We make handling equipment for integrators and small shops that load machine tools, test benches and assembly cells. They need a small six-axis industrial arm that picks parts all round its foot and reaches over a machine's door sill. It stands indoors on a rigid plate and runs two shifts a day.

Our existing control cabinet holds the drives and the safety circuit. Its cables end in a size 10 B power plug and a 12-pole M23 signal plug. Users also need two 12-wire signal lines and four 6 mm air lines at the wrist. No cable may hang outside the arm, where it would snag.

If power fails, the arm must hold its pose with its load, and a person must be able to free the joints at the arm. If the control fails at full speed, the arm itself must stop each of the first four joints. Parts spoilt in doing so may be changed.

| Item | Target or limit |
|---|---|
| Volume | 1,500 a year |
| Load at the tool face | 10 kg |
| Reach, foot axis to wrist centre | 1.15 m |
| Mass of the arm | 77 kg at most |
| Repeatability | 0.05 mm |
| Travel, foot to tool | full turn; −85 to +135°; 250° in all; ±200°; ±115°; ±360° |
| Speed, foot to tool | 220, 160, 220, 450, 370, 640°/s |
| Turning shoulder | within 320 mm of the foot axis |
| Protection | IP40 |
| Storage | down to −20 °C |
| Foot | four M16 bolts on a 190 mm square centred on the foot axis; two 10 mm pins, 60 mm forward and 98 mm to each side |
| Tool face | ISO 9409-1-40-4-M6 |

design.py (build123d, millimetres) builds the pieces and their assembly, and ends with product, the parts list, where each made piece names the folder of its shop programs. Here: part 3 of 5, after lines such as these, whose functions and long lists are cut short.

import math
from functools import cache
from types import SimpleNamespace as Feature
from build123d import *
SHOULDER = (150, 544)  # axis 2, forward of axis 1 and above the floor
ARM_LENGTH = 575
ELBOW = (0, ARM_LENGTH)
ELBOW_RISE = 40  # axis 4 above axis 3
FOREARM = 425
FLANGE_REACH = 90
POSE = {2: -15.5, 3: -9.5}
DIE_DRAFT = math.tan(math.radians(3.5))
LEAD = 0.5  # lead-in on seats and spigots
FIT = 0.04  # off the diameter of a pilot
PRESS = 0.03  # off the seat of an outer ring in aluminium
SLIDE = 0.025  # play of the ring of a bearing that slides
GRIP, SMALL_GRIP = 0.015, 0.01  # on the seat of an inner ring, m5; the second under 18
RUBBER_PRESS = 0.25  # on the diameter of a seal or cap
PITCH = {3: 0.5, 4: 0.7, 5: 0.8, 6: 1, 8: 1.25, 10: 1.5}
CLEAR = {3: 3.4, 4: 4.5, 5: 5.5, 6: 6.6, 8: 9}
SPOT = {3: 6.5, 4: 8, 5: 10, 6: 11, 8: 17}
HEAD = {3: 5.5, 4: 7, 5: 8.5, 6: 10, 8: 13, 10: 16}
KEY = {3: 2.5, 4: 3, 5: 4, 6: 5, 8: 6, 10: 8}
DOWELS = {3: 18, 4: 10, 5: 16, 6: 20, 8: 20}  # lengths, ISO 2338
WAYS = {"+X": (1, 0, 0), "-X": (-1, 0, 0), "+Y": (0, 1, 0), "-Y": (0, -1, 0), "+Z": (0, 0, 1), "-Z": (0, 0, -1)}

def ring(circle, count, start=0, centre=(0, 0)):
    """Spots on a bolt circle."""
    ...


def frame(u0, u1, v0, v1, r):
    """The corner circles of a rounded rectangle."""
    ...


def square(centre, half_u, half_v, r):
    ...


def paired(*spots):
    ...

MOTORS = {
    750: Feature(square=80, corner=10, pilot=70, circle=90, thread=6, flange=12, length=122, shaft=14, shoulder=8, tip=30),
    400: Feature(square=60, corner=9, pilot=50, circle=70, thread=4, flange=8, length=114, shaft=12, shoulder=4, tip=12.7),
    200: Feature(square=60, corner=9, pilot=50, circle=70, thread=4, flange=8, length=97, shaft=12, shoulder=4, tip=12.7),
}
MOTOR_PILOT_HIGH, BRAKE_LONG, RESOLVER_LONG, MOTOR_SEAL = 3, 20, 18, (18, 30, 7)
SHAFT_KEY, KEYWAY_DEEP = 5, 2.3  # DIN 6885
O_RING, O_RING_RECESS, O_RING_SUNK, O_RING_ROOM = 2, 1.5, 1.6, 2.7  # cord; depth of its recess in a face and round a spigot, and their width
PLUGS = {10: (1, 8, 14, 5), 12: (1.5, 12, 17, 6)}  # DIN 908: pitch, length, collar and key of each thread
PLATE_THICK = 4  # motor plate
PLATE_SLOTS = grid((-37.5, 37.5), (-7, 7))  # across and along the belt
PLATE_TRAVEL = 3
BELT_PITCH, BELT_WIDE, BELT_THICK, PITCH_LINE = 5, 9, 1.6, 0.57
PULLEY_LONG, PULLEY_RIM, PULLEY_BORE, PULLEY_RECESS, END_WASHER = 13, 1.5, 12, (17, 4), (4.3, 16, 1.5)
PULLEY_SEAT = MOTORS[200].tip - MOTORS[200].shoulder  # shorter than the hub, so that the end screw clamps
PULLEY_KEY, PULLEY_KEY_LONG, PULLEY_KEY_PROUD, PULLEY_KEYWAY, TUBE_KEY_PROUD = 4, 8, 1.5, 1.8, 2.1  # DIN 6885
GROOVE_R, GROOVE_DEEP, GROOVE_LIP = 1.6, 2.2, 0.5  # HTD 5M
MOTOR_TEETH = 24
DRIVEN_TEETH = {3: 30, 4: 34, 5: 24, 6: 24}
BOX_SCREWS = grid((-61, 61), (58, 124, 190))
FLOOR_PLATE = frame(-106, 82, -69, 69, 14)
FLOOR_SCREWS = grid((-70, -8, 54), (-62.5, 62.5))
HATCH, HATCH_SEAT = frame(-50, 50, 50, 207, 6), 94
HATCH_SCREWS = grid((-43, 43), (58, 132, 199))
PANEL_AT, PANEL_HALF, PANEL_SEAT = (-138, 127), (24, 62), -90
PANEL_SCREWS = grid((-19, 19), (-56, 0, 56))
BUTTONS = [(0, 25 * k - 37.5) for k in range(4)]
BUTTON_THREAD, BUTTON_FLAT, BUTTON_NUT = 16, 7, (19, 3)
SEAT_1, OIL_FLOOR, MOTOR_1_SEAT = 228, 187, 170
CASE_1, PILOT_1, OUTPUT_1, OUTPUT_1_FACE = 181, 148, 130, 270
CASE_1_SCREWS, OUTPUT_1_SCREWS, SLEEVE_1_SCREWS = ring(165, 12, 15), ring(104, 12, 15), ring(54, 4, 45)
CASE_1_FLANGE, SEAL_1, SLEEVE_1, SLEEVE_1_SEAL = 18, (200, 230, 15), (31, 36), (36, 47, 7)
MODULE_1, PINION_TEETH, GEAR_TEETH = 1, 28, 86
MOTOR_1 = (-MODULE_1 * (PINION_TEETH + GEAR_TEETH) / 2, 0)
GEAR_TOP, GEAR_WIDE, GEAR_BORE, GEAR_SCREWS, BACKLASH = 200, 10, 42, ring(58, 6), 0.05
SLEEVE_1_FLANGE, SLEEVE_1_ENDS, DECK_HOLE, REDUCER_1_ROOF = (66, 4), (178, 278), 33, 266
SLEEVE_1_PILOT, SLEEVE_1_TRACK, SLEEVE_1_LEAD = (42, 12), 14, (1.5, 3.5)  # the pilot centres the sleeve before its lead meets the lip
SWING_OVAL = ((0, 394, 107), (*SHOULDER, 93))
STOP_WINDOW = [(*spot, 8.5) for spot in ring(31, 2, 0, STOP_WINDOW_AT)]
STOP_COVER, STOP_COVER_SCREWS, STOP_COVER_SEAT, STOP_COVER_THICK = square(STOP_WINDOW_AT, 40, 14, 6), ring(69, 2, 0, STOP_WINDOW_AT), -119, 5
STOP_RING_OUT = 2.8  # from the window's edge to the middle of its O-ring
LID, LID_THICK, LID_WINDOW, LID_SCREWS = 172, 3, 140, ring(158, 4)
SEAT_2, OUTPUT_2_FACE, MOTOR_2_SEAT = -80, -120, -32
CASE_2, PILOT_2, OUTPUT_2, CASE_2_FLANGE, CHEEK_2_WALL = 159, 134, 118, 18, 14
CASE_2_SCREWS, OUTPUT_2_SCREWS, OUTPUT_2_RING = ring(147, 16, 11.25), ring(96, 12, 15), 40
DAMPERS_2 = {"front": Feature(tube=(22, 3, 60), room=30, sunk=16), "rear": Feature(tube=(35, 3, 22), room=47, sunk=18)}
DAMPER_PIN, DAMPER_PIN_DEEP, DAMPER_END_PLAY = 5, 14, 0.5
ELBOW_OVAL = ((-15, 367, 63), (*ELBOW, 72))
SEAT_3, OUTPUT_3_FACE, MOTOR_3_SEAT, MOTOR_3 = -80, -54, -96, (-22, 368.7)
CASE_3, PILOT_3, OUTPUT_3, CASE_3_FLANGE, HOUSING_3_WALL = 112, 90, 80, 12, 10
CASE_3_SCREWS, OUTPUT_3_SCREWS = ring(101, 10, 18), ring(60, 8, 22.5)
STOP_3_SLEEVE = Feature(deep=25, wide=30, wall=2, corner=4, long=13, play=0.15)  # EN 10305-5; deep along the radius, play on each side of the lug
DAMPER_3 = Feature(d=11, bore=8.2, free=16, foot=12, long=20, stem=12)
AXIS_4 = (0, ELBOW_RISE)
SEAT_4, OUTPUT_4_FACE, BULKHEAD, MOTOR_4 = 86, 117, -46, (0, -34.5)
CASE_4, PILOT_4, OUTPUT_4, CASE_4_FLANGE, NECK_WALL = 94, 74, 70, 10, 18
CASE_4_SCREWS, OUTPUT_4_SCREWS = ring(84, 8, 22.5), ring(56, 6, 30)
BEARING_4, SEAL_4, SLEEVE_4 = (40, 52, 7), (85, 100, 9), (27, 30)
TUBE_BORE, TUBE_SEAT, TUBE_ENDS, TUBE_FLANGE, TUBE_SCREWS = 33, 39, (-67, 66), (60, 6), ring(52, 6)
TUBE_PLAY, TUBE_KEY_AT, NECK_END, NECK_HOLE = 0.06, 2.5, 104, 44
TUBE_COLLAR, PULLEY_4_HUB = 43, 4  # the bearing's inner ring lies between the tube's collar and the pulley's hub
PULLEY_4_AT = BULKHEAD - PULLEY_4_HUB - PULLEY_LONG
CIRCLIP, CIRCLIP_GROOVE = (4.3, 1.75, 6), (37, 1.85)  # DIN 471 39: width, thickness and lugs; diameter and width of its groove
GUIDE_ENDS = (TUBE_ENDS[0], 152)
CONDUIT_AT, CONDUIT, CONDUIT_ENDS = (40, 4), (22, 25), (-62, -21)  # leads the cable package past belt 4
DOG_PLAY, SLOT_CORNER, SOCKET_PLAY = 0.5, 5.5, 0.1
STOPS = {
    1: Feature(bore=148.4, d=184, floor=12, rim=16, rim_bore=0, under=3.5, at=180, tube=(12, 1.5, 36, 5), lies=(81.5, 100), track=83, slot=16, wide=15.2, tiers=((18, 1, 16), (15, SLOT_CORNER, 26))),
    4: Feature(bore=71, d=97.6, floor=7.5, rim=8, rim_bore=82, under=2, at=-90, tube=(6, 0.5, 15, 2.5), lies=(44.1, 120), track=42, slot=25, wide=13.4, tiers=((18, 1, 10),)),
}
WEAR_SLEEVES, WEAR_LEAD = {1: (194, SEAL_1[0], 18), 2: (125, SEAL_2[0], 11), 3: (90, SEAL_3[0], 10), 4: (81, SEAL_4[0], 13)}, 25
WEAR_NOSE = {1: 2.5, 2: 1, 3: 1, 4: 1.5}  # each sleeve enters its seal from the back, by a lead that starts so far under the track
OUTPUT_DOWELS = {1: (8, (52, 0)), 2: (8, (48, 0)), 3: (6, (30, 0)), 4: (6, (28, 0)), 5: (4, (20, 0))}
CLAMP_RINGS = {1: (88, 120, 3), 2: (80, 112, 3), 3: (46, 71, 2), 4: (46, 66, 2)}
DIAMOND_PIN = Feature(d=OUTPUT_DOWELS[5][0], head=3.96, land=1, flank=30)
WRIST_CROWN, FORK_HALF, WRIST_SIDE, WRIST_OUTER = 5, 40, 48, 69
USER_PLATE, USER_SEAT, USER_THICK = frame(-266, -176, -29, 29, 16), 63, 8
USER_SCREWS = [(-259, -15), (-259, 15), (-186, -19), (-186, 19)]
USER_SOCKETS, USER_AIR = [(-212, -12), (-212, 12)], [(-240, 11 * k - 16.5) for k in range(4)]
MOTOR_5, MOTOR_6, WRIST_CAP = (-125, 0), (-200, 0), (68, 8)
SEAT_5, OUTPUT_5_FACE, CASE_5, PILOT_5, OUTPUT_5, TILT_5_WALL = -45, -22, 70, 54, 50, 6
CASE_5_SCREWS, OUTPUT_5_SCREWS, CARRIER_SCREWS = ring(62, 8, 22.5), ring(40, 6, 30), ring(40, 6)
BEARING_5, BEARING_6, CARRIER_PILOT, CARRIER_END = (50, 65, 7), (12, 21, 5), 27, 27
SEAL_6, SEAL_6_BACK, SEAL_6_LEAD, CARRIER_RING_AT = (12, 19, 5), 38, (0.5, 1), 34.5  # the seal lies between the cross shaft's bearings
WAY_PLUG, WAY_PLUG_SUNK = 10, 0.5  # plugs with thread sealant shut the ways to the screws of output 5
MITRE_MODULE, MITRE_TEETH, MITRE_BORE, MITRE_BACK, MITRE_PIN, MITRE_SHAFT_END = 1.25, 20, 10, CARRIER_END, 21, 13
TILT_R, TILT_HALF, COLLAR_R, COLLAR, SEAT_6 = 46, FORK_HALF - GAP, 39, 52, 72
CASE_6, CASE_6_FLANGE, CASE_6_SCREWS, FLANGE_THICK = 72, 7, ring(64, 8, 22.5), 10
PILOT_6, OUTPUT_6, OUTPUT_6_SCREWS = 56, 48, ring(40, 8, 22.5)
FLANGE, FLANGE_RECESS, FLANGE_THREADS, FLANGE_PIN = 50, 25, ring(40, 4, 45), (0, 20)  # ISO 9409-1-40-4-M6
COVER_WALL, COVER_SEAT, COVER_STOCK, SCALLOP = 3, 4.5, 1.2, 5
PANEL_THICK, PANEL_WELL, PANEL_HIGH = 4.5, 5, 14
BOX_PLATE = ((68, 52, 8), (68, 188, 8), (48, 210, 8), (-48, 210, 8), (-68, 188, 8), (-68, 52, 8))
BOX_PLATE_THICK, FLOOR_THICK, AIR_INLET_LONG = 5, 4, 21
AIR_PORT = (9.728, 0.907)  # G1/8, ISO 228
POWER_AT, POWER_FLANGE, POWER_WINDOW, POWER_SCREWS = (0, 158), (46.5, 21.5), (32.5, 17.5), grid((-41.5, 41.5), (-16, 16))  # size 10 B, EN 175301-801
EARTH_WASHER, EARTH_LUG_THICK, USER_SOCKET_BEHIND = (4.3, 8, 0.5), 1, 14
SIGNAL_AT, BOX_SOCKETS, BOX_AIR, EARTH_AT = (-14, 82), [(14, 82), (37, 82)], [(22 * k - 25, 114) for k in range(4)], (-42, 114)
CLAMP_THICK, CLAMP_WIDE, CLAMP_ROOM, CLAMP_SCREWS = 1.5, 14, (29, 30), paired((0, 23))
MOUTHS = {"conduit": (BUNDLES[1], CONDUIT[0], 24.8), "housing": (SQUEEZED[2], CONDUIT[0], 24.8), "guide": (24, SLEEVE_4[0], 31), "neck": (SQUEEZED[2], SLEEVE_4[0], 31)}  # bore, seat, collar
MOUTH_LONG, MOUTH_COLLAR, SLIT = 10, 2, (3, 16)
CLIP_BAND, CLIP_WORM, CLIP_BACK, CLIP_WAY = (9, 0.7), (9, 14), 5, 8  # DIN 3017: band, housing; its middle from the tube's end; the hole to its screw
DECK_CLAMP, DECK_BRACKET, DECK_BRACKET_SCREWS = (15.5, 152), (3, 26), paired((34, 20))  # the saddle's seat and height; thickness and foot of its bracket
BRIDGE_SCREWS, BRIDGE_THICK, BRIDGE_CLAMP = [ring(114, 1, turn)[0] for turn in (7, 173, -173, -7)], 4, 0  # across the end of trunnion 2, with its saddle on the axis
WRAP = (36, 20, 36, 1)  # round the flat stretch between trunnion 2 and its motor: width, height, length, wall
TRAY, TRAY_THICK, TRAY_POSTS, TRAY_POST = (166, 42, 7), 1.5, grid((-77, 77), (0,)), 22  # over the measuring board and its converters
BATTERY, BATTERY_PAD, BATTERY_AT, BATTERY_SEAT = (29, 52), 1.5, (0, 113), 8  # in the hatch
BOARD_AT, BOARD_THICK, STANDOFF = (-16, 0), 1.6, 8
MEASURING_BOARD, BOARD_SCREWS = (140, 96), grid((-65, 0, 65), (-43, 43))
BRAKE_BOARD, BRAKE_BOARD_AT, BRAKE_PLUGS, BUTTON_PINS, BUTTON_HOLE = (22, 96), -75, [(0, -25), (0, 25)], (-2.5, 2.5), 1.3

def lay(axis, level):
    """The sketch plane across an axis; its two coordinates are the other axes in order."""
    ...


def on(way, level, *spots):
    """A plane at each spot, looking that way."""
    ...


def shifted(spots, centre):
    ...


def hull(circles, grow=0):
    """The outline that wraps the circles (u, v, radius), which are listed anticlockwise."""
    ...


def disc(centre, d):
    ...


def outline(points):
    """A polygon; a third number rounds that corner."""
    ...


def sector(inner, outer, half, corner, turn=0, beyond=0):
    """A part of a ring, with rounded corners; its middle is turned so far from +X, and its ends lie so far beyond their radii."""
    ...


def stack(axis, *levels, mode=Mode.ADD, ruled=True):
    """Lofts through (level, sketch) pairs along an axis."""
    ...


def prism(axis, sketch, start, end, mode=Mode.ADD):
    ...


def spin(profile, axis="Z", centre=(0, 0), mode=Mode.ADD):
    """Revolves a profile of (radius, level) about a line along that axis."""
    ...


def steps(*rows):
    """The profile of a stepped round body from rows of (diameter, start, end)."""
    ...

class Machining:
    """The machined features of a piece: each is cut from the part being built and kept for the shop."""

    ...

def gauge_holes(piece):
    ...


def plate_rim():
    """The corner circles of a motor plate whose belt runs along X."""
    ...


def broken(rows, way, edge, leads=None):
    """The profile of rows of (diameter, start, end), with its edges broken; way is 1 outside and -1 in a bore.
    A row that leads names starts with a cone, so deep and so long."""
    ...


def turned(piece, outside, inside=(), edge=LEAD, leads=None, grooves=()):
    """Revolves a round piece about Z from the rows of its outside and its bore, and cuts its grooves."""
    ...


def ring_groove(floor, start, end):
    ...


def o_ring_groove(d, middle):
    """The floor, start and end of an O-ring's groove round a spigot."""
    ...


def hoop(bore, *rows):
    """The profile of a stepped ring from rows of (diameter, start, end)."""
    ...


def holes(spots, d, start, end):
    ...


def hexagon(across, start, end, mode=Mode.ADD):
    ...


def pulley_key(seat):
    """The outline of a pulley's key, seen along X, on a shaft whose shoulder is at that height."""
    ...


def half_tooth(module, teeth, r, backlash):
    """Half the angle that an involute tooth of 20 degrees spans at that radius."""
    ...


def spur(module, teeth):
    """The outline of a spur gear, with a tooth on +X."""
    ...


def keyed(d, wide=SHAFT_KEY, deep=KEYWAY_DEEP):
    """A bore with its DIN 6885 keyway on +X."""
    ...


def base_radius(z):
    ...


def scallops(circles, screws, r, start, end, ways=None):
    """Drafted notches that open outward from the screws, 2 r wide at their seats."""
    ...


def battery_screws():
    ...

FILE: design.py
@cache
def hatch_blank():
    """The hatch follows the base's cone. The battery comes out with it, and lies on two ribs between two bosses."""
    ways = [Vector(math.copysign(1, u), 0) for u, _ in HATCH_SCREWS]
    cone = lambda wall: spin([(0, 30), (base_radius(30) - wall, 30), (base_radius(230) - wall, 230), (0, 230)], "Y", (0, -HATCH_SEAT), Mode.INTERSECT)
    with BuildPart() as room:
        stack("Z", (-2, hull(HATCH, -COVER_WALL)), (30, hull(HATCH, -COVER_WALL - 32 * DIE_DRAFT * 0.6)))
        cone(COVER_WALL)
        scallops(HATCH, HATCH_SCREWS, SCALLOP + 2.2, -3, 32, ways)
        for pad in (*[[(*spot, 4)] for spot in battery_screws()], *[[(u, BATTERY_AT[1] + v, 1) for v in (-27, 27)] for u in (-8, 8)]):
            stack("Z", (BATTERY_SEAT, hull(pad)), (32, hull(pad, 0.8)), mode=Mode.SUBTRACT)
    with BuildPart() as hatch:
        stack("Z", (-COVER_STOCK, hull(HATCH)), (32, hull(HATCH, -32 * DIE_DRAFT / 3)))
        cone(0)
        add(room.part, mode=Mode.SUBTRACT)
        scallops(HATCH, HATCH_SCREWS, SCALLOP - 0.5, COVER_SEAT, 33, ways)
    return hatch.part


@cache
def make_hatch():
    with BuildPart() as hatch:
        add(hatch_blank())
        with Machining("Hatch") as cut:
            cut.face("rim", "-Z", 0, hull(HATCH, 2), high=COVER_STOCK + 0.5)
            cut.drill("screw holes", on("-Z", 0, *HATCH_SCREWS), CLEAR[4], COVER_SEAT + 0.3)
            cut.tap("saddle screws", on("-Z", BATTERY_SEAT, *battery_screws()), 4, 6)
    return hatch.part


def button_neck(grow=0):
    """A button's thread has a flat on +X, which keeps its pins in line with the board."""
    r = BUTTON_THREAD / 2 + grow
    return disc((0, 0), 2 * r) & outline([(-r - 1, -r - 1), (BUTTON_FLAT + grow, -r - 1), (BUTTON_FLAT + grow, r + 1), (-r - 1, r + 1)])


@cache
def button_panel_blank():
    base, well = square((0, 0), *PANEL_HALF, 6), ((*BUTTONS[0], 11), (*BUTTONS[-1], 11))
    with BuildPart() as panel:
        stack("Z", (-COVER_STOCK, hull(base)), (PANEL_THICK, hull(base, -0.3)))
        stack("Z", (PANEL_THICK, hull(well, 4.2)), (PANEL_HIGH, hull(well, 3.6)))
        stack("Z", (PANEL_WELL, hull(well)), (PANEL_HIGH, hull(well, 0.6)), mode=Mode.SUBTRACT)
        fillet(panel.edges().group_by(Axis.Z)[-1], 1)
        for spot in BUTTONS:
            stack("Z", (-2, Pos(spot) * button_neck(0.03)), (PANEL_WELL, Pos(spot) * button_neck(0.3)), mode=Mode.SUBTRACT)
    return panel.part


@cache
def make_button_panel():
    with BuildPart() as panel:
        add(button_panel_blank())
        with Machining("Button panel") as cut:
            cut.face("back", "-Z", 0, hull(square((0, 0), *PANEL_HALF, 6), 2), high=COVER_STOCK + 0.5)
            cut.drill("screw holes", on("-Z", 0, *PANEL_SCREWS), CLEAR[3], PANEL_THICK + 0.5)
    return panel.part


# Plates


def plate(circles, thick, *drilled):
    """A flat plate with (spots, diameter) of holes."""
    prism("Z", hull(circles), 0, thick)
    for spots, d in drilled:
        holes(spots, d, -1, thick + 1)


@cache
def make_floor_plate():
    with BuildPart() as floor:
        plate(FLOOR_PLATE, FLOOR_THICK, (FLOOR_SCREWS, CLEAR[4]), (shifted(BOARD_SCREWS + TRAY_POSTS, BOARD_AT), 4.2))
    return floor.part


@cache
def make_connector_plate():
    with BuildPart() as panel:
        plate(BOX_PLATE, BOX_PLATE_THICK, (BOX_SCREWS, CLEAR[4]), (shifted(POWER_SCREWS, POWER_AT) + [EARTH_AT], 4), ([SIGNAL_AT], 20), (BOX_SOCKETS, 16), (BOX_AIR, 14))
        prism("Z", hull(square(POWER_AT, *POWER_WINDOW, 3)), -1, BOX_PLATE_THICK + 1, Mode.SUBTRACT)
    return panel.part


@cache
def make_swing_lid():
    with BuildPart() as lid:
        plate([(0, 0, LID / 2)], LID_THICK, (LID_SCREWS, CLEAR[4]))
    return lid.part


@cache
def make_stop_cover():
    """Shuts the window to the stop of axis 1."""
    with BuildPart() as panel:
        plate(STOP_COVER, STOP_COVER_THICK, (STOP_COVER_SCREWS, CLEAR[4]))
    return panel.part


@cache
def make_user_plate():
    with BuildPart() as panel:
        plate(USER_PLATE, USER_THICK, (USER_SCREWS, CLEAR[3]), (USER_SOCKETS, 16), (USER_AIR, 5))
    return panel.part


@cache
def make_motor_plate():
    """The belt runs along X."""
    motor, slots = MOTORS[200], [(v, u) for u, v in PLATE_SLOTS]
    with BuildPart() as carrier:
        plate(plate_rim(), PLATE_THICK, (ring(motor.circle, 4, 45), motor.thread), ([(0, 0)], motor.pilot + 0.2))
        with BuildSketch():
            with Locations(*slots):
                SlotCenterToCenter(PLATE_TRAVEL, CLEAR[4])
        extrude(amount=PLATE_THICK, mode=Mode.SUBTRACT)
    return carrier.part


def dog_tiers(axis):
    """The outline and height of each tier: the lowest meets the dampers, and the highest the lug."""
    stop = STOPS[axis]
    return [(sector(stop.track - stop.wide / 2, stop.track + stop.wide / 2, half, corner), high) for half, corner, high in stop.tiers]


@cache
def make_dog(axis):
    """The sliding dog of a stop, milled on all sides, with its middle on +X."""
    with BuildPart() as dog:
        for tier, high in dog_tiers(axis):
            prism("Z", tier, 0, high)
    return dog.part

@cache
def make_clamp_ring(axis):
    """Spreads the load of a reducer's output screws over the casting."""
    (bore, d, thick), (spots, size, *_) = CLAMP_RINGS[axis], REDUCERS[axis].output_threads[0]
    with BuildPart() as clamp:
        plate([(0, 0, d / 2)], thick, ([(0, 0)], bore), (spots, CLEAR[size]))
    return clamp.part


CLAMP_FOOT = CLAMP_SCREWS[0][1] + 6


@cache
def make_saddle():
    """Squeezes the cable package in its bush, or the battery on its foam."""
    t, (half, high) = CLAMP_THICK, (CLAMP_ROOM[0] / 2, CLAMP_ROOM[1])
    inner, outer = [(CLAMP_FOOT, 0), (half, 0, 2 * t), (half, high, t)], [(half + t, high + t, 2 * t), (half + t, t, t), (CLAMP_FOOT, t)]
    flipped = lambda side: [(-u, *rest) for u, *rest in reversed(side)]
    with BuildPart() as saddle:
        prism("X", outline(inner + flipped(inner) + flipped(outer) + outer), -CLAMP_WIDE / 2, CLAMP_WIDE / 2)
        holes(CLAMP_SCREWS, CLEAR[4], -1, t + 1)
    return saddle.part


@cache
def make_deck_bracket():
    """Hangs from the base's deck and carries a saddle, whose seat is z = 0; its foot lies on +X."""
    (t, foot), deck, low = DECK_BRACKET, MOTOR_1_SEAT - DECK_CLAMP[1], -CLAMP_WIDE / 2
    with BuildPart() as bracket:
        prism("Y", outline([(low, 0), (low, -t), (deck - t, -t, t), (deck - t, -foot), (deck, -foot), (deck, 0, 2 * t)]), -CLAMP_FOOT, CLAMP_FOOT)
        holes(CLAMP_SCREWS, 4, -t, 0)
        for x, y in DECK_BRACKET_SCREWS:
            prism("X", disc((y, DECK_CLAMP[0] - x), CLEAR[4]), deck - t, deck, Mode.SUBTRACT)
    return bracket.part


BRIDGE_SADDLE_SCREWS = shifted([(v, u) for u, v in CLAMP_SCREWS], (0, BRIDGE_CLAMP))


@cache
def make_cable_bridge():
    """Carries a saddle on the end of the lower arm's trunnion, so that the cables lie still inside it."""
    with BuildPart() as bridge:
        plate([(*spot, 3) for spot in BRIDGE_SCREWS], BRIDGE_THICK, (BRIDGE_SCREWS, CLEAR[3]), (BRIDGE_SADDLE_SCREWS, 4))
    return bridge.part


@cache
def make_drip_tray():
    """Leads what runs down the cables past the ends of the measuring board."""
    (long, wide, high), t = TRAY, TRAY_THICK
    side = [(wide / 2, 0, 2 * t), (wide / 2, high), (wide / 2 - t, high), (wide / 2 - t, t, t)]
    with BuildPart() as pan:
        prism("X", outline(side + [(-u, *rest) for u, *rest in reversed(side)]), -long / 2, long / 2)
        holes(TRAY_POSTS, CLEAR[3], 0, t)
    return pan.part


@cache
def make_measuring_board():
    """Excites and reads the six resolvers, and keeps their turn counts."""
    with BuildPart() as board:
        plate(square((0, 0), MEASURING_BOARD[0] / 2, MEASURING_BOARD[1] / 2, 4), BOARD_THICK, (BOARD_SCREWS, 3.2))
    return board.part


@cache
def make_brake_board():
    """Releases the brakes by hand."""
    with BuildPart() as board:
        plate(square((0, 0), BRAKE_BOARD[0] / 2, BRAKE_BOARD[1] / 2, 8), BOARD_THICK, ([(u + pin, v) for u, v in BUTTONS for pin in BUTTON_PINS], BUTTON_HOLE))
    return board.part


# Turned pieces of the drives


@cache
def make_cable_sleeve():
    """Turns with the swing, and keeps the cables out of gearbox 1. Its pilot carries an O-ring; the seal's track is hardened and plunge-ground."""
    (bore, d), (flange, thick), (pilot, long), (low, high) = SLEEVE_1, SLEEVE_1_FLANGE, SLEEVE_1_PILOT, (z - OUTPUT_1_FACE for z in SLEEVE_1_ENDS)
    rows = [(d, low, low + SLEEVE_1_TRACK), (d + 1, low + SLEEVE_1_TRACK, -long), (pilot - FIT, -long, 0), (flange, 0, thick), (d + 2, thick, high)]
    with BuildPart() as sleeve:
        turned("Cable sleeve", rows, [(bore, low, high)], leads={0: SLEEVE_1_LEAD}, grooves=[o_ring_groove(pilot, -long / 2)])
        holes(SLEEVE_1_SCREWS, CLEAR[4], -1, thick + 1)
    return sleeve.part


def damper_seats(axis):
    """The floors of the two sockets, looking along the dampers into the gap."""
    stop = STOPS[axis]
    (_, _, free, socket), (r, turn) = stop.tube, stop.lies
    return [Plane(Rot(0, 0, way * turn) * on("-Y" if way > 0 else "+Y", way * (free / 2 + socket), (r, stop.floor + stop.rim / 2))[0].location) for way in (1, -1)]


@cache
def make_stop_flange(axis):
    """The middle of its gap lies on +X, and the gap's ends stand square to the dampers."""
    stop, (spots, size) = STOPS[axis], REDUCERS[axis].screws
    (d, _, free, socket), high, beyond = stop.tube, stop.floor + stop.rim, round(0.3 * (stop.d - stop.bore))
    bore = [(stop.bore, 0, stop.floor), (stop.rim_bore, stop.floor, high)] if stop.rim_bore else [(stop.bore, 0, high)]
    with BuildPart() as flange:
        turned(f"Stop flange {axis}", [(stop.d, 0, high)], bore, 0.3)
        with Machining(f"Stop flange {axis}") as cut:
            cut.pocket("gap", "+Z", high, stop.floor, sector(stop.bore / 2 - beyond, stop.d / 2 + beyond, stop.lies[1], beyond - 0.5, beyond=free / 2))
            cut.spot("screw heads", on("+Z", stop.under, *spots), HEAD[size] + (1 if size == 8 else 0.5), high)
            cut.drill("screw holes", on("+Z", stop.under, *spots), CLEAR[size], stop.under + 0.5)
            for place in damper_seats(axis):
                cut.spot("damper socket", [place], d + SOCKET_PLAY, socket + 1)
    return flange.part


@cache
def make_damper(axis):
    """Annealed precision tube, EN 10305-4."""
    d, wall, free, socket = STOPS[axis].tube
    with BuildPart() as damper:
        spin(hoop(d - 2 * wall, (d, 0, socket + free)))
    return damper.part


@cache
def make_damper_2(end):
    """Annealed precision tube, EN 10305-4, with the hole for its pin toward -Y."""
    d, wall, long = DAMPERS_2[end].tube
    with BuildPart() as damper:
        spin(hoop(d - 2 * wall, (d, -long / 2, long / 2)))
        prism("Y", disc((0, 0), DAMPER_PIN - PRESS), -d, 0, Mode.SUBTRACT)
    return damper.part


@cache
def make_damper_3():
    """Turned from normalised bar; its foot stands on z = 0."""
    cup = DAMPER_3
    floor, r = cup.long - cup.free, cup.bore / 2
    with BuildPart() as damper:
        turned("Damper 3", [(DAMPER_PIN, -cup.stem, 0), (cup.foot, 0, floor), (cup.d, floor, cup.long)], edge=0.2, leads={0: (LEAD, 2 * LEAD)})
        spin([(0, floor - 0.6 * r), (r, floor), (r, cup.long), (0, cup.long)], mode=Mode.SUBTRACT)
    return damper.part


@cache
def make_stop_sleeve():
    """A slice of rectangular tube, which spreads a damper's load over the cast lug."""
    size = STOP_3_SLEEVE
    corners = square((0, 0), size.deep / 2, size.wide / 2, size.corner)
    with BuildPart() as sleeve:
        prism("Z", hull(corners), 0, size.long)
        prism("Z", hull(corners, -size.wall), 0, size.long, Mode.SUBTRACT)
    return sleeve.part


PINION_HUB, PINION_LONG = GEAR_TOP - GEAR_WIDE - 1 - MOTOR_1_SEAT - MOTORS[750].shoulder, GEAR_TOP + 1 - MOTOR_1_SEAT - MOTORS[750].shoulder


@cache
def make_pinion():
    shaft = MOTORS[750].shaft
    with BuildPart() as pinion:
        turned("Pinion", [(24, 0, PINION_HUB), (MODULE_1 * (PINION_TEETH + 2), PINION_HUB, PINION_LONG)], [(shaft, 0, PINION_LONG)], 0.3)
        prism("Z", disc((0, 0), 40) - spur(MODULE_1, PINION_TEETH), PINION_HUB, PINION_LONG, Mode.SUBTRACT)
        prism("Z", keyed(shaft), 0, PINION_LONG, Mode.SUBTRACT)
    return pinion.part


@cache
def make_centre_gear():
    with BuildPart() as gear:
        turned("Centre gear", [(MODULE_1 * (GEAR_TEETH + 2), 0, GEAR_WIDE)], [(GEAR_BORE, 0, GEAR_WIDE)], 0.3)
        prism("Z", spur(MODULE_1, GEAR_TEETH), 0, GEAR_WIDE, Mode.INTERSECT)
        with Machining("Centre gear") as cut:
            cut.spot("screw heads", on("-Z", 4.5, *GEAR_SCREWS), SPOT[4], 5)
            cut.drill("screw holes", on("-Z", 4.5, *GEAR_SCREWS), CLEAR[4], GEAR_WIDE - 4)
    return gear.part


def pulley_radius(teeth):
    return round(teeth * BELT_PITCH / math.tau - PITCH_LINE, 2)


def groove(teeth):
    """The groove that lies on +X: the centres of its floor and of its lip, and where that lip meets the floor and the tooth's tip."""
    r = pulley_radius(teeth)
    floor, lip = r - GROOVE_DEEP + GROOVE_R, r - GROOVE_LIP
    out = Vector(1, 0).rotate(Axis.Z, math.degrees(math.acos((floor**2 + lip**2 - (GROOVE_R + GROOVE_LIP) ** 2) / (2 * floor * lip))))
    return Vector(floor, 0), out * lip, Vector(floor, 0) + (out * lip - Vector(floor, 0)).normalized() * GROOVE_R, out * r


def grooves(teeth, start, end):
    floor, lip, flank, tip = groove(teeth)
    round_lip = flank, lip + (flank + tip - lip * 2).normalized() * GROOVE_LIP, tip
    other_lip = [Vector(p.X, -p.Y) for p in round_lip]
    mouth = Wire.make_polygon([tip, tip * 1.1, other_lip[2] * 1.1, other_lip[2]], close=False).edges()
    section = Face(Wire([Edge.make_three_point_arc(other_lip[0], floor - Vector(GROOVE_R, 0), flank), Edge.make_three_point_arc(*round_lip), *mouth, Edge.make_three_point_arc(*other_lip[::-1])]))
    add([Rot(0, 0, 360 * k / teeth) * Solid.extrude(lay("Z", start) * section, (0, 0, end - start)) for k in range(teeth)], mode=Mode.SUBTRACT)


def rim_of(teeth):
    return 2 * round(pulley_radius(teeth) + 2.5)


@cache
def make_pulley_34():
    """Its one rim lies at z = 0, against a circlip, and its hub against the tube's bearing. The key on +X drives it."""
    teeth, long = DRIVEN_TEETH[4], PULLEY_LONG + PULLEY_4_HUB
    with BuildPart() as wheel:
        turned("Pulley 34", [(rim_of(teeth), 0, PULLEY_RIM), (2 * pulley_radius(teeth), PULLEY_RIM, PULLEY_LONG), (TUBE_COLLAR + 0.6, PULLEY_LONG, long)], [(TUBE_SEAT, 0, long)], 0.3)
        grooves(teeth, PULLEY_RIM, PULLEY_LONG)
        prism("Z", keyed(TUBE_SEAT, PULLEY_KEY, TUBE_KEY_PROUD + 0.2), 0, long, Mode.SUBTRACT)
    return wheel.part


@cache
def make_drive_tube():
    """Leads from pulley 4 to reducer 4, round the cables; z is the housing's X."""
    (rear, front), (flange, thick), seat = TUBE_ENDS, TUBE_FLANGE, BULKHEAD + BEARING_4[2]
    rows = [(TUBE_SEAT - TUBE_PLAY, rear, BULKHEAD + LEAD), (BEARING_4[0] + GRIP, BULKHEAD + LEAD, seat), (TUBE_COLLAR, seat, front - thick), (flange, front - thick, front)]
    with BuildPart() as tube:
        turned("Drive tube", rows, [(TUBE_BORE, rear, front - 3), (TUBE_BORE + 4, front - 3, front)], grooves=[(CIRCLIP_GROOVE[0], PULLEY_4_AT - CIRCLIP_GROOVE[1], PULLEY_4_AT)])
        holes(TUBE_SCREWS, CLEAR[3], front - thick - 1, front + 1)
        with Machining("Drive tube") as cut:
            cut.pocket("keyway", "+X", TUBE_SEAT / 2 + 0.5, TUBE_SEAT / 2 + TUBE_KEY_PROUD - PULLEY_KEY, pulley_key(PULLEY_4_AT + TUBE_KEY_AT))
    return tube.part


@cache
def make_bearing_carrier():
    """The left trunnion of the tilt unit; z is the wrist's Y. The cross shaft's bearings slide in it, with 0.1 of end float,
    and its seal is pressed against a step between them."""
    seat, wide = BEARING_6[1] + SLIDE, BEARING_6[2] + 0.05
    inner, step = WRIST_SIDE - BEARING_5[2], SEAL_6_BACK + 2
    bore = [(seat, CARRIER_END, CARRIER_END + wide), (SEAL_6[1], CARRIER_END + wide, SEAL_6_BACK), (SEAL_6[1] - 3, SEAL_6_BACK, step), (SEAL_6[1], step, WRIST_SIDE - wide), (seat, WRIST_SIDE - wide, WRIST_SIDE)]
    with BuildPart() as carrier:
        turned("Bearing carrier", [(CARRIER_PILOT - FIT, CARRIER_END, TILT_HALF), (BEARING_5[0] + 3, TILT_HALF, inner), (BEARING_5[0] + GRIP, inner, WRIST_SIDE)], bore,
               grooves=[o_ring_groove(CARRIER_PILOT, CARRIER_RING_AT)])
        holes(CARRIER_SCREWS, CLEAR[3], TILT_HALF - 1, WRIST_SIDE + 1)
    return carrier.part


CROSS_SEAT = BEARING_6[0] + SMALL_GRIP
CROSS_TRACK = SEAL_6[0] - FIT / 2, CARRIER_END + BEARING_6[2] + LEAD, WRIST_SIDE - BEARING_6[2] - LEAD


@cache
def make_cross_shaft():
    """Leads from pulley 6 to the mitre gears; z is the wrist's Y. The seal's track is hardened, and plunge-ground a little under the bearings' seats."""
    pulley_seat = WRIST_SIDE + MOTORS[200].shoulder
    with BuildPart() as shaft:
        turned("Cross shaft", [(MITRE_BORE - FIT / 2, MITRE_SHAFT_END, MITRE_BACK), (CROSS_SEAT, MITRE_BACK, WRIST_SIDE), (14.5, WRIST_SIDE, pulley_seat), (PULLEY_BORE - FIT / 2, pulley_seat, pulley_seat + PULLEY_SEAT)],
               leads={1: SEAL_6_LEAD})
        ring_groove(*CROSS_TRACK)
        prism("X", disc((0, MITRE_PIN), 3), -MITRE_BORE, MITRE_BORE, Mode.SUBTRACT)
        with Machining("Cross shaft") as cut:
            r = PULLEY_KEY / 2
            cut.pocket("keyway", "+X", PULLEY_BORE / 2 + 0.5, PULLEY_BORE / 2 + PULLEY_KEY_PROUD - PULLEY_KEY, hull(((0, pulley_seat + 0.2 + r, r), (0, pulley_seat + PULLEY_SEAT + 1, r))))
            cut.tap("end screw", on("+Z", pulley_seat + PULLEY_SEAT), 4, 8, jig=True)
    return shaft.part


FLANGE_PILOT, FLANGE_SUNK = (20, 2), 3.5


@cache
def make_tool_flange():
    """Its face follows ISO 9409-1-40-4-M6."""
    pilot, long = FLANGE_PILOT
    with BuildPart() as flange:
        turned("Tool flange", [(pilot - FIT, -long, 0), (FLANGE, 0, FLANGE_THICK)], [(12, -long, FLANGE_THICK - 6.5), (FLANGE_RECESS, FLANGE_THICK - 6.5, FLANGE_THICK)])
        with Machining("Tool flange") as cut:
            cut.spot("screw heads", on("+Z", FLANGE_THICK - FLANGE_SUNK, *OUTPUT_6_SCREWS), 6, FLANGE_SUNK + 0.5)
            cut.drill("screw holes", on("+Z", FLANGE_THICK - FLANGE_SUNK, *OUTPUT_6_SCREWS), CLEAR[3], FLANGE_THICK - FLANGE_SUNK + 0.5)
            cut.tap("tool screws", on("+Z", FLANGE_THICK, *FLANGE_THREADS), 6, FLANGE_THICK + 2.5)
            cut.ream("tool pin", on("+Z", FLANGE_THICK, FLANGE_PIN), 6, 6.5)
        gauge_holes("Tool flange")
    return flange.part


def slit_tube(piece, sizes, ends):
    """A clip draws the jaws at its front end shut on a bush and the cable package; z is the housing's X."""
    with BuildPart() as tube:
        spin(hoop(sizes[0], (sizes[1], *ends)))
        with Machining(piece) as cut:
            cut.slits("jaws", on("+Z", ends[1])[0], sizes[1])
    return tube.part


@cache
def make_guide_tube():
    """Turns with the wrist, and keeps the cables off the drive tube."""
    return slit_tube("Guide tube", SLEEVE_4, GUIDE_ENDS)


@cache
def make_conduit():
    """Guards the cable package where it passes belt 4."""
    return slit_tube("Conduit", CONDUIT, CONDUIT_ENDS)


def tapped(spots, d, start, end):
    return [{"male": False, "d": d, "pitch": PITCH[d], "from": [u, v, start], "to": [u, v, end]} for u, v in spots]


def threaded(d, pitch, start, end):
    return [{"male": True, "d": d, "pitch": pitch, "from": [0, 0, start], "to": [0, 0, end]}]


def motor_section(motor):
    """The body's corners are cut back for the screws' heads and their key."""
    half, cut = motor.square / 2, round(motor.square - math.sqrt(2) * (motor.circle / 2 - HEAD[motor.thread] / 2 - 1.5))
    return outline([(u * a, v * b, 3) for u, v, turn in ((1, 1, 1), (-1, 1, -1), (-1, -1, 1), (1, -1, -1)) for a, b in [(half, half - cut), (half - cut, half)][::turn]])


def motor_sockets(watts):
    """Where the power and resolver leads plug in, and the way they leave."""
    motor = MOTORS[watts]
    if watts == 750:
        return [((-31, side, 8 - motor.length), (0, 0, -1)) for side in (14, -14)]
    return [((-24, side, RESOLVER_LONG / 2 - motor.length), (-1, 0, 0)) for side in (9, -9)]


def keyed_end(shoulder):
    """The key of a bought shaft that takes a pulley, and the thread in its end."""
    prism("X", pulley_key(shoulder), 0, PULLEY_BORE / 2 + PULLEY_KEY_PROUD)
    holes([(0, 0)], 4, shoulder, shoulder + PULLEY_SEAT)


def end_thread(shoulder):
    return tapped([(0, 0)], 4, shoulder + PULLEY_SEAT, shoulder)


@cache
def make_stator(watts):
    motor = MOTORS[watts]
    rear = BRAKE_LONG + RESOLVER_LONG - motor.length
    with BuildPart() as stator:
        prism("Z", hull(square((0, 0), motor.square / 2, motor.square / 2, motor.corner)), -motor.flange, 0)
        prism("Z", motor_section(motor), rear, -motor.flange)
        spin(steps((motor.pilot - FIT, 0, MOTOR_PILOT_HIGH)))
        spin(steps((motor.square / 2 + 1, rear, -motor.flange), (motor.shaft + 4.1, -motor.flange, 5)), mode=Mode.SUBTRACT)
        holes(ring(motor.circle, 4, 45), CLEAR[motor.thread], -motor.flange, 0)
        if watts == 750:
            holes([(0, 0)], MOTOR_SEAL[1], MOTOR_PILOT_HIGH - MOTOR_SEAL[2], MOTOR_PILOT_HIGH)
    return stator.part


@cache
def make_rotor(watts):
    motor = MOTORS[watts]
    rear, shaft = BRAKE_LONG + RESOLVER_LONG - motor.length, motor.shaft - FIT / 2
    with BuildPart() as rotor:
        spin(steps((10, 4 - motor.length, rear + 0.1), (motor.square / 2, rear + 0.1, -motor.flange - 0.1), (motor.shaft + 4, -motor.flange - 0.1, motor.shoulder), (shaft, motor.shoulder, motor.tip)))
        chamfer(rotor.edges().sort_by(Axis.Z)[-1], LEAD)
        if watts == 750:
            prism("X", hull(((0, motor.shoulder + 5, SHAFT_KEY / 2 - 0.01), (0, motor.tip - 5, SHAFT_KEY / 2 - 0.01))), 0, motor.shaft / 2 + 2)
            holes([(0, 0)], 5, motor.tip - 13, motor.tip)
        else:
            keyed_end(motor.shoulder)
    return rotor.part


@cache
def make_brake(watts):
    motor = MOTORS[watts]
    rear = RESOLVER_LONG - motor.length
    with BuildPart() as brake:
        prism("Z", motor_section(motor), rear, rear + BRAKE_LONG)
        holes([(0, 0)], 10.1, rear, rear + BRAKE_LONG)
    return brake.part


@cache
def make_resolver(watts):
    motor = MOTORS[watts]
    front = RESOLVER_LONG - motor.length
    with BuildPart() as resolver:
        if watts == 750:
            spin(steps((50, -motor.length, front)))
            prism("Z", hull(frame(-38, -20, -22, 22, 4)), front - 4, front)
        else:
            prism("Z", hull(frame(-16, 22, -22, 22, 6)), -motor.length, front)
        for at, way in motor_sockets(watts):
            add(Solid.make_cylinder(5.5, 9, Plane(at, z_dir=-Vector(way))))
        holes([(0, 0)], 10.1, 3 - motor.length, front)
    return resolver.part


# Each reducer: the case's rows and bore, its screws; the output's rows and bore, its threads (spots, size, face, end); the input likewise.
# Outer diameters, ratios and masses are the catalogues'
REDUCERS = {
    1: Feature(case=[(PILOT_1, -16, 0), (CASE_1, 0, CASE_1_FLANGE), (PILOT_1, CASE_1_FLANGE, 32)], case_bore=[(OUTPUT_1 + 0.1, -16, 32)], screws=(CASE_1_SCREWS, 8),
               output=[(OUTPUT_1, -14, OUTPUT_1_FACE - SEAT_1)], output_bore=[(46.1, -14, 22.2), (52.1, 5.9, 16.1), (SLEEVE_1[1] + 2, 22.2, 29), (SLEEVE_1_PILOT[0], 29, 42)], output_threads=[(OUTPUT_1_SCREWS, 8, 42, 28), (SLEEVE_1_SCREWS, 4, 42, 34)],
               input=[(GEAR_BORE, -32, GEAR_TOP - SEAT_1), (68, -28, -20), (46, -20, 6), (52, 6, 16), (46, 16, 22)], input_bore=[(SLEEVE_1[1] + 2, -32, 22)], input_threads=[(GEAR_SCREWS, 4, -28, -20)]),
    2: Feature(case=[(PILOT_2, -24, 0), (CASE_2, 0, CASE_2_FLANGE), (PILOT_2, CASE_2_FLANGE, 32)], case_bore=[(OUTPUT_2 + 0.1, -24, 32)], screws=(CASE_2_SCREWS, 6),
               output=[(OUTPUT_2, -22, SEAT_2 - OUTPUT_2_FACE)], output_bore=[(24.2, -22, 40)], output_threads=[(OUTPUT_2_SCREWS, 8, 40, 26)],
               input=[(24, -40, 20)], input_bore=[(CLEAR[5], -18, -6), (SPOT[5], -6, 20)], input_threads=[]),
    3: Feature(case=[(PILOT_3, -14, 0), (CASE_3, 0, CASE_3_FLANGE), (70, CASE_3_FLANGE, 19)], case_bore=[(OUTPUT_3 + 0.1, -14, 6.2), (30.1, 6.2, 19)], screws=(CASE_3_SCREWS, 5),
               output=[(OUTPUT_3, SEAT_3 - OUTPUT_3_FACE, 6)], output_bore=[(30.2, -8.2, 6)], output_threads=[(OUTPUT_3_SCREWS, 6, -26, -11)],
               input=[(30, -8, 19), (16, 19, 20), (PULLEY_BORE, 20, 20 + PULLEY_SEAT)], input_bore=[], input_threads=[]),
    4: Feature(case=[(PILOT_4, -12, 0), (CASE_4, 0, CASE_4_FLANGE)], case_bore=[(44.1, -12, -1.2), (OUTPUT_4 + 0.1, -1.2, CASE_4_FLANGE)], screws=(CASE_4_SCREWS, 5),
               output=[(OUTPUT_4, -1, OUTPUT_4_FACE - SEAT_4)], output_bore=[(44.2, -1, 11.2), (SLEEVE_4[1] + 0.1, 11.2, 31)], output_threads=[(OUTPUT_4_SCREWS, 5, 31, 19)],
               input=[(TUBE_BORE + 4, -22.5, TUBE_ENDS[1] - SEAT_4), (TUBE_FLANGE[0], -20, -13), (44, -13, 11)], input_bore=[(TUBE_BORE, -22.5, 11)], input_threads=[(TUBE_SCREWS, 3, -20, -13)]),
    5: Feature(case=[(PILOT_5, -11, 0), (CASE_5, 0, 5), (44, 5, 6)], case_bore=[(OUTPUT_5 + 0.1, -11, 0.2), (20.1, 0.2, 6)], screws=(CASE_5_SCREWS, 3),
               output=[(OUTPUT_5, SEAT_5 - OUTPUT_5_FACE, 0)], output_bore=[(20.2, -12.2, 0)], output_threads=[(OUTPUT_5_SCREWS, 4, -23, -12.5)],
               input=[(20, -12, 6), (16, 6, 7), (PULLEY_BORE, 7, 7 + PULLEY_SEAT)], input_bore=[], input_threads=[]),
    6: Feature(case=[(PILOT_6, -33.5, 0), (CASE_6, 0, CASE_6_FLANGE)], case_bore=[(20.1, -33.5, -14.2), (OUTPUT_6 + 0.1, -14.2, CASE_6_FLANGE)], screws=(CASE_6_SCREWS, 3),
               output=[(OUTPUT_6, -14, FLANGE_REACH - FLANGE_THICK - SEAT_6)], output_bore=[(20.2, -14, -6), (FLANGE_PILOT[0] + FIT, 5.5, 8)], output_threads=[(OUTPUT_6_SCREWS, 3, 8, 1)],
               input=[(MITRE_BORE, MITRE_SHAFT_END - SEAT_6, MITRE_BACK - SEAT_6), (14, -45, -33.5), (20, -33.5, -6.2)], input_bore=[], input_threads=[]),
}
O_RING_AT, OUTPUT_5_RING_AT, CASE_6_SUNK = -8, -17.5, 3


def reducer_part(rows, bore, threads=(), pilot=0):
    """Rows and bores of a reducer's part; its pilot, the row of that number, is a slip fit."""
    rows = [(d - FIT / 2 * (k == pilot % len(rows)), *levels) for k, (d, *levels) in enumerate(rows)]
    skin = broken(rows, 1, 0.3)
    spin([*skin, (0, skin[-1][1]), (0, skin[0][1])])
    for d, start, end in bore:
        holes([(0, 0)], d, start, end)
    for spots, d, face, end in threads:
        holes(spots, d, min(face, end), max(face, end))


@cache
def make_reducer_case(axis):
    unit = REDUCERS[axis]
    (spots, size), pilot = unit.screws, unit.case[0][0]
    with BuildPart() as case:
        reducer_part(unit.case, unit.case_bore)
        holes(spots, CLEAR[size], 0, unit.case[1][2])
        if axis in (1, 2, 6):
            ring_groove(*o_ring_groove(pilot, O_RING_AT))
        if axis == 6:
            holes(spots, 6, CASE_6_FLANGE - CASE_6_SUNK, CASE_6_FLANGE)
    return case.part


@cache
def make_reducer_output(axis):
    unit = REDUCERS[axis]
    with BuildPart() as output:
        reducer_part(unit.output, unit.output_bore, unit.output_threads)
        if axis in OUTPUT_DOWELS:
            (d, spot), face = OUTPUT_DOWELS[axis], unit.output_threads[0][2]
            holes([spot], d, face - DOWELS[d] / 2, face + DOWELS[d] / 2)
        if axis == 5:
            ring_groove(*o_ring_groove(OUTPUT_5, OUTPUT_5_RING_AT))
    return output.part


@cache
def make_reducer_input(axis):
    unit = REDUCERS[axis]
    low, shoulder = unit.input[0][1], unit.input[-1][1]
    with BuildPart() as shaft:
        reducer_part(unit.input, unit.input_bore, unit.input_threads, -1 if axis in (3, 5) else 0)
        if axis == 2:
            prism("Z", keyed(MOTORS[750].shaft), low, unit.input_bore[0][1], Mode.SUBTRACT)
        if axis in (3, 5):
            keyed_end(shoulder)
        if axis == 6:
            prism("X", disc((0, MITRE_PIN - SEAT_6), 3), -MITRE_BORE, MITRE_BORE, Mode.SUBTRACT)
    return shaft.part

@cache
def make_mitre_gear():
    """Its apex is at the origin; the cross pin and a tooth lie on +X."""
    pitch, small = MITRE_MODULE * MITRE_TEETH / 2, 0.7
    virtual, slant = MITRE_TEETH * math.sqrt(2), Vector(1, 0, -1).normalized()
    back_cone, heel = MITRE_MODULE * virtual / 2, Vector(pitch, 0, pitch)
    root = heel - slant * 1.25 * MITRE_MODULE

    def section(scale):
        flank = [(back_cone + MITRE_MODULE * rise, half_tooth(MITRE_MODULE, virtual, back_cone + MITRE_MODULE * rise, 0.12)) for rise in (-1.4, -0.3, 1)]
        up, down = ([(heel + slant * (r * math.cos(t) - back_cone) + Vector(0, side * r * math.sin(t), 0)) * scale for r, t in flank] for side in (-1, 1))
        return Wire([Edge.make_three_point_arc(*up), Edge.make_line(up[2], down[2]), Edge.make_three_point_arc(*down[::-1]), Edge.make_line(down[0], up[0])])

    tooth = Solid.make_loft([section(0.995), section(small + 0.005)], True)
    with BuildPart() as gear:
        spin([(MITRE_BORE / 2, root.Z * small), (root.X * small, root.Z * small), (root.X, root.Z), (10, root.Z + root.X - 10), (10, MITRE_BACK - 1), (7.25, MITRE_BACK - 1), (7.25, MITRE_BACK), (MITRE_BORE / 2, MITRE_BACK)])
        with PolarLocations(0, MITRE_TEETH):
            add(tooth)
        prism("X", disc((0, MITRE_PIN), 3), -11, 11, Mode.SUBTRACT)
    return gear.part


@cache
def make_pulley(teeth):
    """Its keyway lies on +X, and its end screw in the recess on top."""
    (recess, sunk), top = PULLEY_RECESS, PULLEY_LONG - PULLEY_RIM
    with BuildPart() as wheel:
        spin(steps((rim_of(teeth), 0, PULLEY_RIM), (2 * pulley_radius(teeth), PULLEY_RIM, top), (rim_of(teeth), top, PULLEY_LONG)))
        grooves(teeth, PULLEY_RIM, top)
        prism("Z", keyed(PULLEY_BORE, PULLEY_KEY, PULLEY_KEYWAY), 0, PULLEY_LONG, Mode.SUBTRACT)
        holes([(0, 0)], recess, PULLEY_LONG - sunk, PULLEY_LONG)
    return wheel.part


@cache
def make_key():
    with BuildPart() as key:
        prism("X", pulley_key(0), -PULLEY_KEY, 0)
    return key.part


def belt_span(axis):
    return math.dist(*{3: (MOTOR_3, ELBOW), 4: (MOTOR_4, AXIS_4), 5: (MOTOR_5, (0, 0)), 6: (MOTOR_6, (0, 0))}[axis])


@cache
def make_belt(axis):
    """Its driven pulley is at the origin and its motor on -X; its teeth are left out."""
    wheels = (-belt_span(axis), 0, pulley_radius(MOTOR_TEETH)), (0, 0, pulley_radius(DRIVEN_TEETH[axis]))
    with BuildPart() as belt:
        prism("Z", hull(wheels, BELT_THICK) - hull(wheels), (PULLEY_LONG - BELT_WIDE) / 2, (PULLEY_LONG + BELT_WIDE) / 2)
    return belt.part


@cache
def make_bearing_ring(sizes, outer):
    bore, d, wide = sizes
    race = bore + (d - bore) * 0.32
    low, high = (race + 0.1, d) if outer else (bore, race)
    with BuildPart() as race_ring:
        spin(hoop(low, (high, 0, wide)))
        chamfer(race_ring.edges().filter_by(GeomType.CIRCLE).group_by(SortBy.RADIUS)[-1 if outer else 0], 0.3)
    return race_ring.part


@cache
def make_shaft_seal(sizes):
    """DIN 3760; its back lies on z = 0."""
    bore, d, wide = sizes[0] / 2, (sizes[1] + RUBBER_PRESS) / 2, sizes[2]
    case, lip, root = (size * min(1, (d - bore) / 5.5) for size in (1.8, 2.5, 1))
    with BuildPart() as seal:
        spin([(bore + root, 0), (d - 0.5, 0), (d, 0.5), (d, wide - 0.5), (d - 0.5, wide), (d - case, wide), (d - case, case), (bore + lip, case), (bore + lip, wide * 0.8), (bore + 0.8 * root, wide * 0.8),
              (bore, wide * 0.55), (bore, wide * 0.45), (bore + root, wide * 0.3)])
    return seal.part


@cache
def make_wear_sleeve(axis):
    """The lead for the seal's lip lies on top."""
    bore, d, long = WEAR_SLEEVES[axis]
    nose = d / 2 - WEAR_NOSE[axis]
    with BuildPart() as sleeve:
        spin([(bore / 2, 2 * LEAD), (bore / 2 + LEAD, 0), (d / 2, 0), (d / 2, long - (d / 2 - nose) / math.tan(math.radians(WEAR_LEAD))), (nose, long), (bore / 2, long)])
    return sleeve.part


@cache
def make_mouth_bush(name):
    """Its rounded collar lies on z = 0, on the end of a tube."""
    bore, seat, collar = (d / 2 for d in MOUTHS[name])
    seat += RUBBER_PRESS / 2
    with BuildPart() as bush:
        spin([(bore, -MOUTH_LONG), (seat, -MOUTH_LONG), (seat, 0), (collar, 0), (collar, MOUTH_COLLAR, 0.5), (bore, MOUTH_COLLAR, 1.5)])
    return bush.part


@cache
def make_o_ring(bore):
    with BuildPart() as o_ring:
        Torus((bore + O_RING) / 2, O_RING / 2)
    return o_ring.part


def make_spigot_ring(d):
    """The O-ring in a groove round a spigot of that diameter."""
    return make_o_ring(d - O_RING - O_RING_SUNK)


@cache
def make_window_ring():
    """An O-ring as it lies in the groove round the stop's window."""
    path = hull(STOP_WINDOW, STOP_RING_OUT).outer_wire()
    with BuildPart() as o_ring:
        with BuildSketch(Plane(path @ 0, z_dir=path % 0)):
            Circle(O_RING / 2)
        sweep(path=path)
    return o_ring.part


@cache
def make_circlip():
    """DIN 471, as it lies in its groove; it is open on +X."""
    (wide, thick, lug), r = CIRCLIP, CIRCLIP_GROOVE[0] / 2
    with BuildPart() as clip:
        prism("Z", disc((-1, 0), 2 * (r + wide - 1)) + sector(r, r + lug, 17, 1) - disc((0, 0), 2 * r), 0, thick)
        prism("X", outline([(-1.5, -1), (1.5, -1), (1.5, thick + 1), (-1.5, thick + 1)]), 0, r + lug + 1, Mode.SUBTRACT)
        holes(paired((r + lug / 2, 3.8)), 2.5, 0, thick)
    return clip.part


@cache
def make_hose_clip(d):
    """DIN 3017; its worm lies on +X, with the head toward +Y."""
    (wide, thick), (high, long), r = CLIP_BAND, CLIP_WORM, d / 2
    with BuildPart() as clip:
        spin(hoop(d, (d + 2 * thick, -wide / 2, wide / 2)))
        prism("Y", hull(frame(r + thick / 2, r + high, -wide / 2, wide / 2, 2)), -long / 2, long / 2)
        prism("Y", outline(ring(8, 6, 30, (r + high / 2, 0))), long / 2, long / 2 + 5)
    return clip.part


@cache
def make_cable_wrap():
    wide, high, long, wall = WRAP
    section = [(*spot, high / 2) for spot in ring(wide - high, 2)]
    with BuildPart() as wrap:
        prism("Z", hull(section) - hull(section, -wall), 0, long)
    return wrap.part


@cache
def make_plug_cap():
    r, high = (WRIST_CAP[0] + RUBBER_PRESS) / 2, WRIST_CAP[1]
    with BuildPart() as cap:
        spin([(0, 0), (r, 0), (r, 0.8 - high), (r - 0.6, -high), (r - 2, -high), (r - 2, -2), (0, -2)])
    return cap.part


@cache
def make_oil_coupler():
    with BuildPart() as coupler:
        spin(steps((12, -10, 0), (22, 0, 2), (14, 2, 19), (10.5, 19, 23), (14, 23, 27), (12, 27, 33)))
        hexagon(19, 2, 12)
        chamfer(coupler.edges().sort_by(Axis.Z)[-1], 1)
    return coupler.part


@cache
def make_oil_plug(d):
    _, long, collar, key = PLUGS[d]
    with BuildPart() as plug:
        spin(steps((d, -long, 0), (collar, 0, 3)))
        hexagon(key, 3 - key, 3, Mode.SUBTRACT)
    return plug.part


@cache
def make_way_plug():
    """A set screw, DIN 913: its parallel thread does not wedge the wall beside the carrier."""
    _, long, _, key = PLUGS[WAY_PLUG]
    with BuildPart() as plug:
        spin(steps((WAY_PLUG, -long, 0)))
        hexagon(key, -long / 2, 0, Mode.SUBTRACT)
    return plug.part


@cache
def make_button():
    pins = PANEL_SEAT - PANEL_WELL - BRAKE_BOARD_AT
    with BuildPart() as button:
        spin([(0, pins), (6.5, pins), (6.5, 0), (10, 0), (10, 2.5), (9, 2.5), (9, 8.5, 4), (0, 8.5)])
        prism("Z", button_neck(), -11, 0)
        for pin in BUTTON_PINS:
            prism("Z", disc((pin, 0), 1), pins - BOARD_THICK - 1.5, pins)
    return button.part


@cache
def make_button_nut():
    across, high = BUTTON_NUT
    with BuildPart() as nut:
        hexagon(across, 0, high)
        holes([(0, 0)], BUTTON_THREAD, 0, high)
    return nut.part


def round_socket(thread, behind, across, nose, high):
    with BuildPart() as socket:
        spin(steps((thread - 4, -behind, -8), (thread, -8, 0), (nose, 0, high)))
        hexagon(across, 0, 3)
        holes([(0, 0)], nose - 3, high - 8, high)
    return socket.part


@cache
def make_user_socket():
    """M12, IEC 61076-2-101; the cable package plugs into its back."""
    return round_socket(16, USER_SOCKET_BEHIND, 18, 12, 12)


@cache
def make_signal_socket():
    """M23, 12 pins."""
    return round_socket(20, 12, 25, 23, 22)


@cache
def make_power_socket():
    """A bulkhead housing of size 10 B with three modules."""
    half_u, half_v = POWER_WINDOW
    with BuildPart() as socket:
        plate(square((0, 0), *POWER_FLANGE, 4), 4, (POWER_SCREWS, CLEAR[4]))
        prism("Z", hull(square((0, 0), half_u + 4, half_v + 2.5, 4)), 4, 24)
        prism("Z", hull(square((0, 0), half_u - 1, half_v - 1, 3)), -12, 0)
        prism("Z", hull(square((0, 0), half_u, half_v - 1.5, 2)), 14, 24, Mode.SUBTRACT)
    return socket.part


@cache
def make_air_inlet():
    """Its outer end takes G1/8 or R1/8."""
    with BuildPart() as fitting:
        spin(steps((11.5, -AIR_INLET_LONG, -12), (14, -12, 0)))
        hexagon(17, 0, 9)
        holes([(0, 0)], 4, -AIR_INLET_LONG, 0)
        holes([(0, 0)], AIR_PORT[0], 0, 9)
    return fitting.part


@cache
def make_air_outlet():
    """It leaves the outer half of the plate's M5 port free for the user's fitting."""
    with BuildPart() as fitting:
        spin(steps((5, -3.5, 0), (9.6, 0, 12)))
        hexagon(9, 0, 4)
        holes([(0, 0)], 2.5, -3.5, 12)
    return fitting.part


@cache
def make_earth_lug():
    with BuildPart() as lug:
        plate(((0, 0, 4), (0, 8, 2)), EARTH_LUG_THICK, ([(0, 0)], 4.3))
    return lug.part


@cache
def make_battery():
    """Four AA cells in a sleeve."""
    side, long = BATTERY
    with BuildPart() as battery:
        prism("Y", hull(frame(-side / 2, side / 2, CLAMP_ROOM[1] - side, CLAMP_ROOM[1], side / 4)), -long / 2, long / 2)
    return battery.part


@cache
def make_battery_pad():
    with BuildPart() as pad:
        Box(CLAMP_ROOM[0] - 4, 56, BATTERY_PAD, align=(Align.CENTER, Align.CENTER, Align.MIN))
    return pad.part


@cache
def make_screw(size):
    """ISO 4762, or ISO 7380 where the size ends in B."""
    d, long = (int(word) for word in size.strip("MB").split("x"))
    tip, head = 0.12 * d, HEAD[d] / 2
    top = [(3.8, 0), (3.8, 0.4), (3, 1.6, 3), (1.55, 2.2), (0, 2.2)] if size.endswith("B") else [(head, 0), (head, 0.9 * d), (head - 0.1 * d, d), (0, d)]
    with BuildPart() as screw:
        spin([(0, -long), (d / 2 - tip, -long), (d / 2, tip - long), (d / 2, 0), *top])
        hexagon(2.5 if size.endswith("B") else KEY[d], top[-1][1] * 0.45, d, Mode.SUBTRACT)
    return screw.part


@cache
def make_dowel(d):
    with BuildPart() as dowel:
        spin(steps((d, 0, DOWELS[d])))
        chamfer(dowel.edges().filter_by(GeomType.CIRCLE), d / 10)
    return dowel.part


@cache
def make_diamond_pin():
    """Its shank lies under z = 0; its head bears on two lands, which face along Y."""
    size, half = DIAMOND_PIN, DOWELS[DIAMOND_PIN.d] / 2
    lean = math.tan(math.radians(size.flank))
    waist = (size.land + lean * math.sqrt(size.head**2 - size.land**2)) / 2
    with BuildPart() as pin:
        spin(steps((size.d, -half, 0), (size.head, 0, half)))
        chamfer([edge for edge in pin.edges().filter_by(GeomType.CIRCLE) if abs(edge.arc_center.Z) > half / 2], size.d / 10)
        prism("Z", disc((0, 0), 2 * size.d) - outline([(waist, 0), (0, waist / lean), (-waist, 0), (0, -waist / lean)]), 0, half, Mode.SUBTRACT)
    return pin.part


@cache
def make_ring(bore, d, high):
    """A washer, sleeve, standoff or bush."""
    with BuildPart() as washer:
        spin(hoop(bore, (d, 0, high)))
    return washer.part


# Layout


def at(way, level, spot=(0, 0), turn=0):
    return on(way, level, spot)[0].location * Rot(0, 0, turn)


def heading(place, way="+Z"):
    return [round(v, 6) for v in (place * Pos(WAYS[way])).position - place.position]


def point(place, *where):
    return [round(v, 3) for v in (place * Pos(*where or (0, 0, 0))).position]


def slope(start, end):
    return math.degrees(math.atan2(end[1] - start[1], end[0] - start[0]))


def over(place, spots, z):
    return [place * Pos(u, v, z) for u, v in spots]


FLOOR = Location()
ARM = Pos(SHOULDER[0], 0, SHOULDER[1]) * Rot(0, POSE[2], 0)
HOUSING = ARM * Pos(0, 0, ARM_LENGTH) * Rot(0, POSE[3], 0)
WRIST_CENTRE = HOUSING * Pos(FOREARM, 0, ELBOW_RISE)
FRAMES = {"base": FLOOR, "swing": FLOOR, "lower arm": ARM, "housing": HOUSING, "wrist": WRIST_CENTRE}
FLIP = Rot(0, 180, 0)
SWING_LEAN, ELBOW_LEAN = slope(*SWING_OVAL), slope(*ELBOW_OVAL)

WATTS = {1: 750, 2: 750, 3: 400, 4: 200, 5: 200, 6: 200}
CARRIED_BY = {1: "base", 2: "lower arm", 3: "lower arm", 4: "housing", 5: "wrist", 6: "wrist"}
MOTOR_PLATES = {3: ARM * at("-Y", MOTOR_3_SEAT, MOTOR_3, 90), 4: HOUSING * at("-X", BULKHEAD, MOTOR_4, -90), 5: WRIST_CENTRE * at("-Y", -WRIST_SIDE, MOTOR_5), 6: WRIST_CENTRE * at("+Y", WRIST_SIDE, MOTOR_6)}
STATORS = {1: at("+Z", MOTOR_1_SEAT, MOTOR_1, 180), 2: ARM * at("-Y", MOTOR_2_SEAT, turn=90), **{k: MOTOR_PLATES[k] * Rot(0, 0, turn) for k, turn in {3: 0, 4: -90, 5: 0, 6: 0}.items()}}
ROTORS = {1: STATORS[1] * Rot(0, 0, 180 / PINION_TEETH), 2: ARM * at("-Y", MOTOR_2_SEAT), **MOTOR_PLATES}
CASES = {1: at("+Z", SEAT_1), 2: ARM * at("-Y", SEAT_2), 3: ARM * at("-Y", SEAT_3, ELBOW), 4: HOUSING * at("+X", SEAT_4, AXIS_4), 5: WRIST_CENTRE * at("-Y", SEAT_5), 6: WRIST_CENTRE * at("+X", SEAT_6)}
OUTPUTS = {**CASES, 2: at("-Y", SEAT_2, SHOULDER), 3: HOUSING * at("-Y", SEAT_3)}
INPUTS = {k: CASES[k] * Rot(0, 0, turn) for k, turn in {1: 0, 2: 0, 3: slope(ELBOW, MOTOR_3), 4: -90, 5: 180, 6: 180 / MITRE_TEETH}.items()}
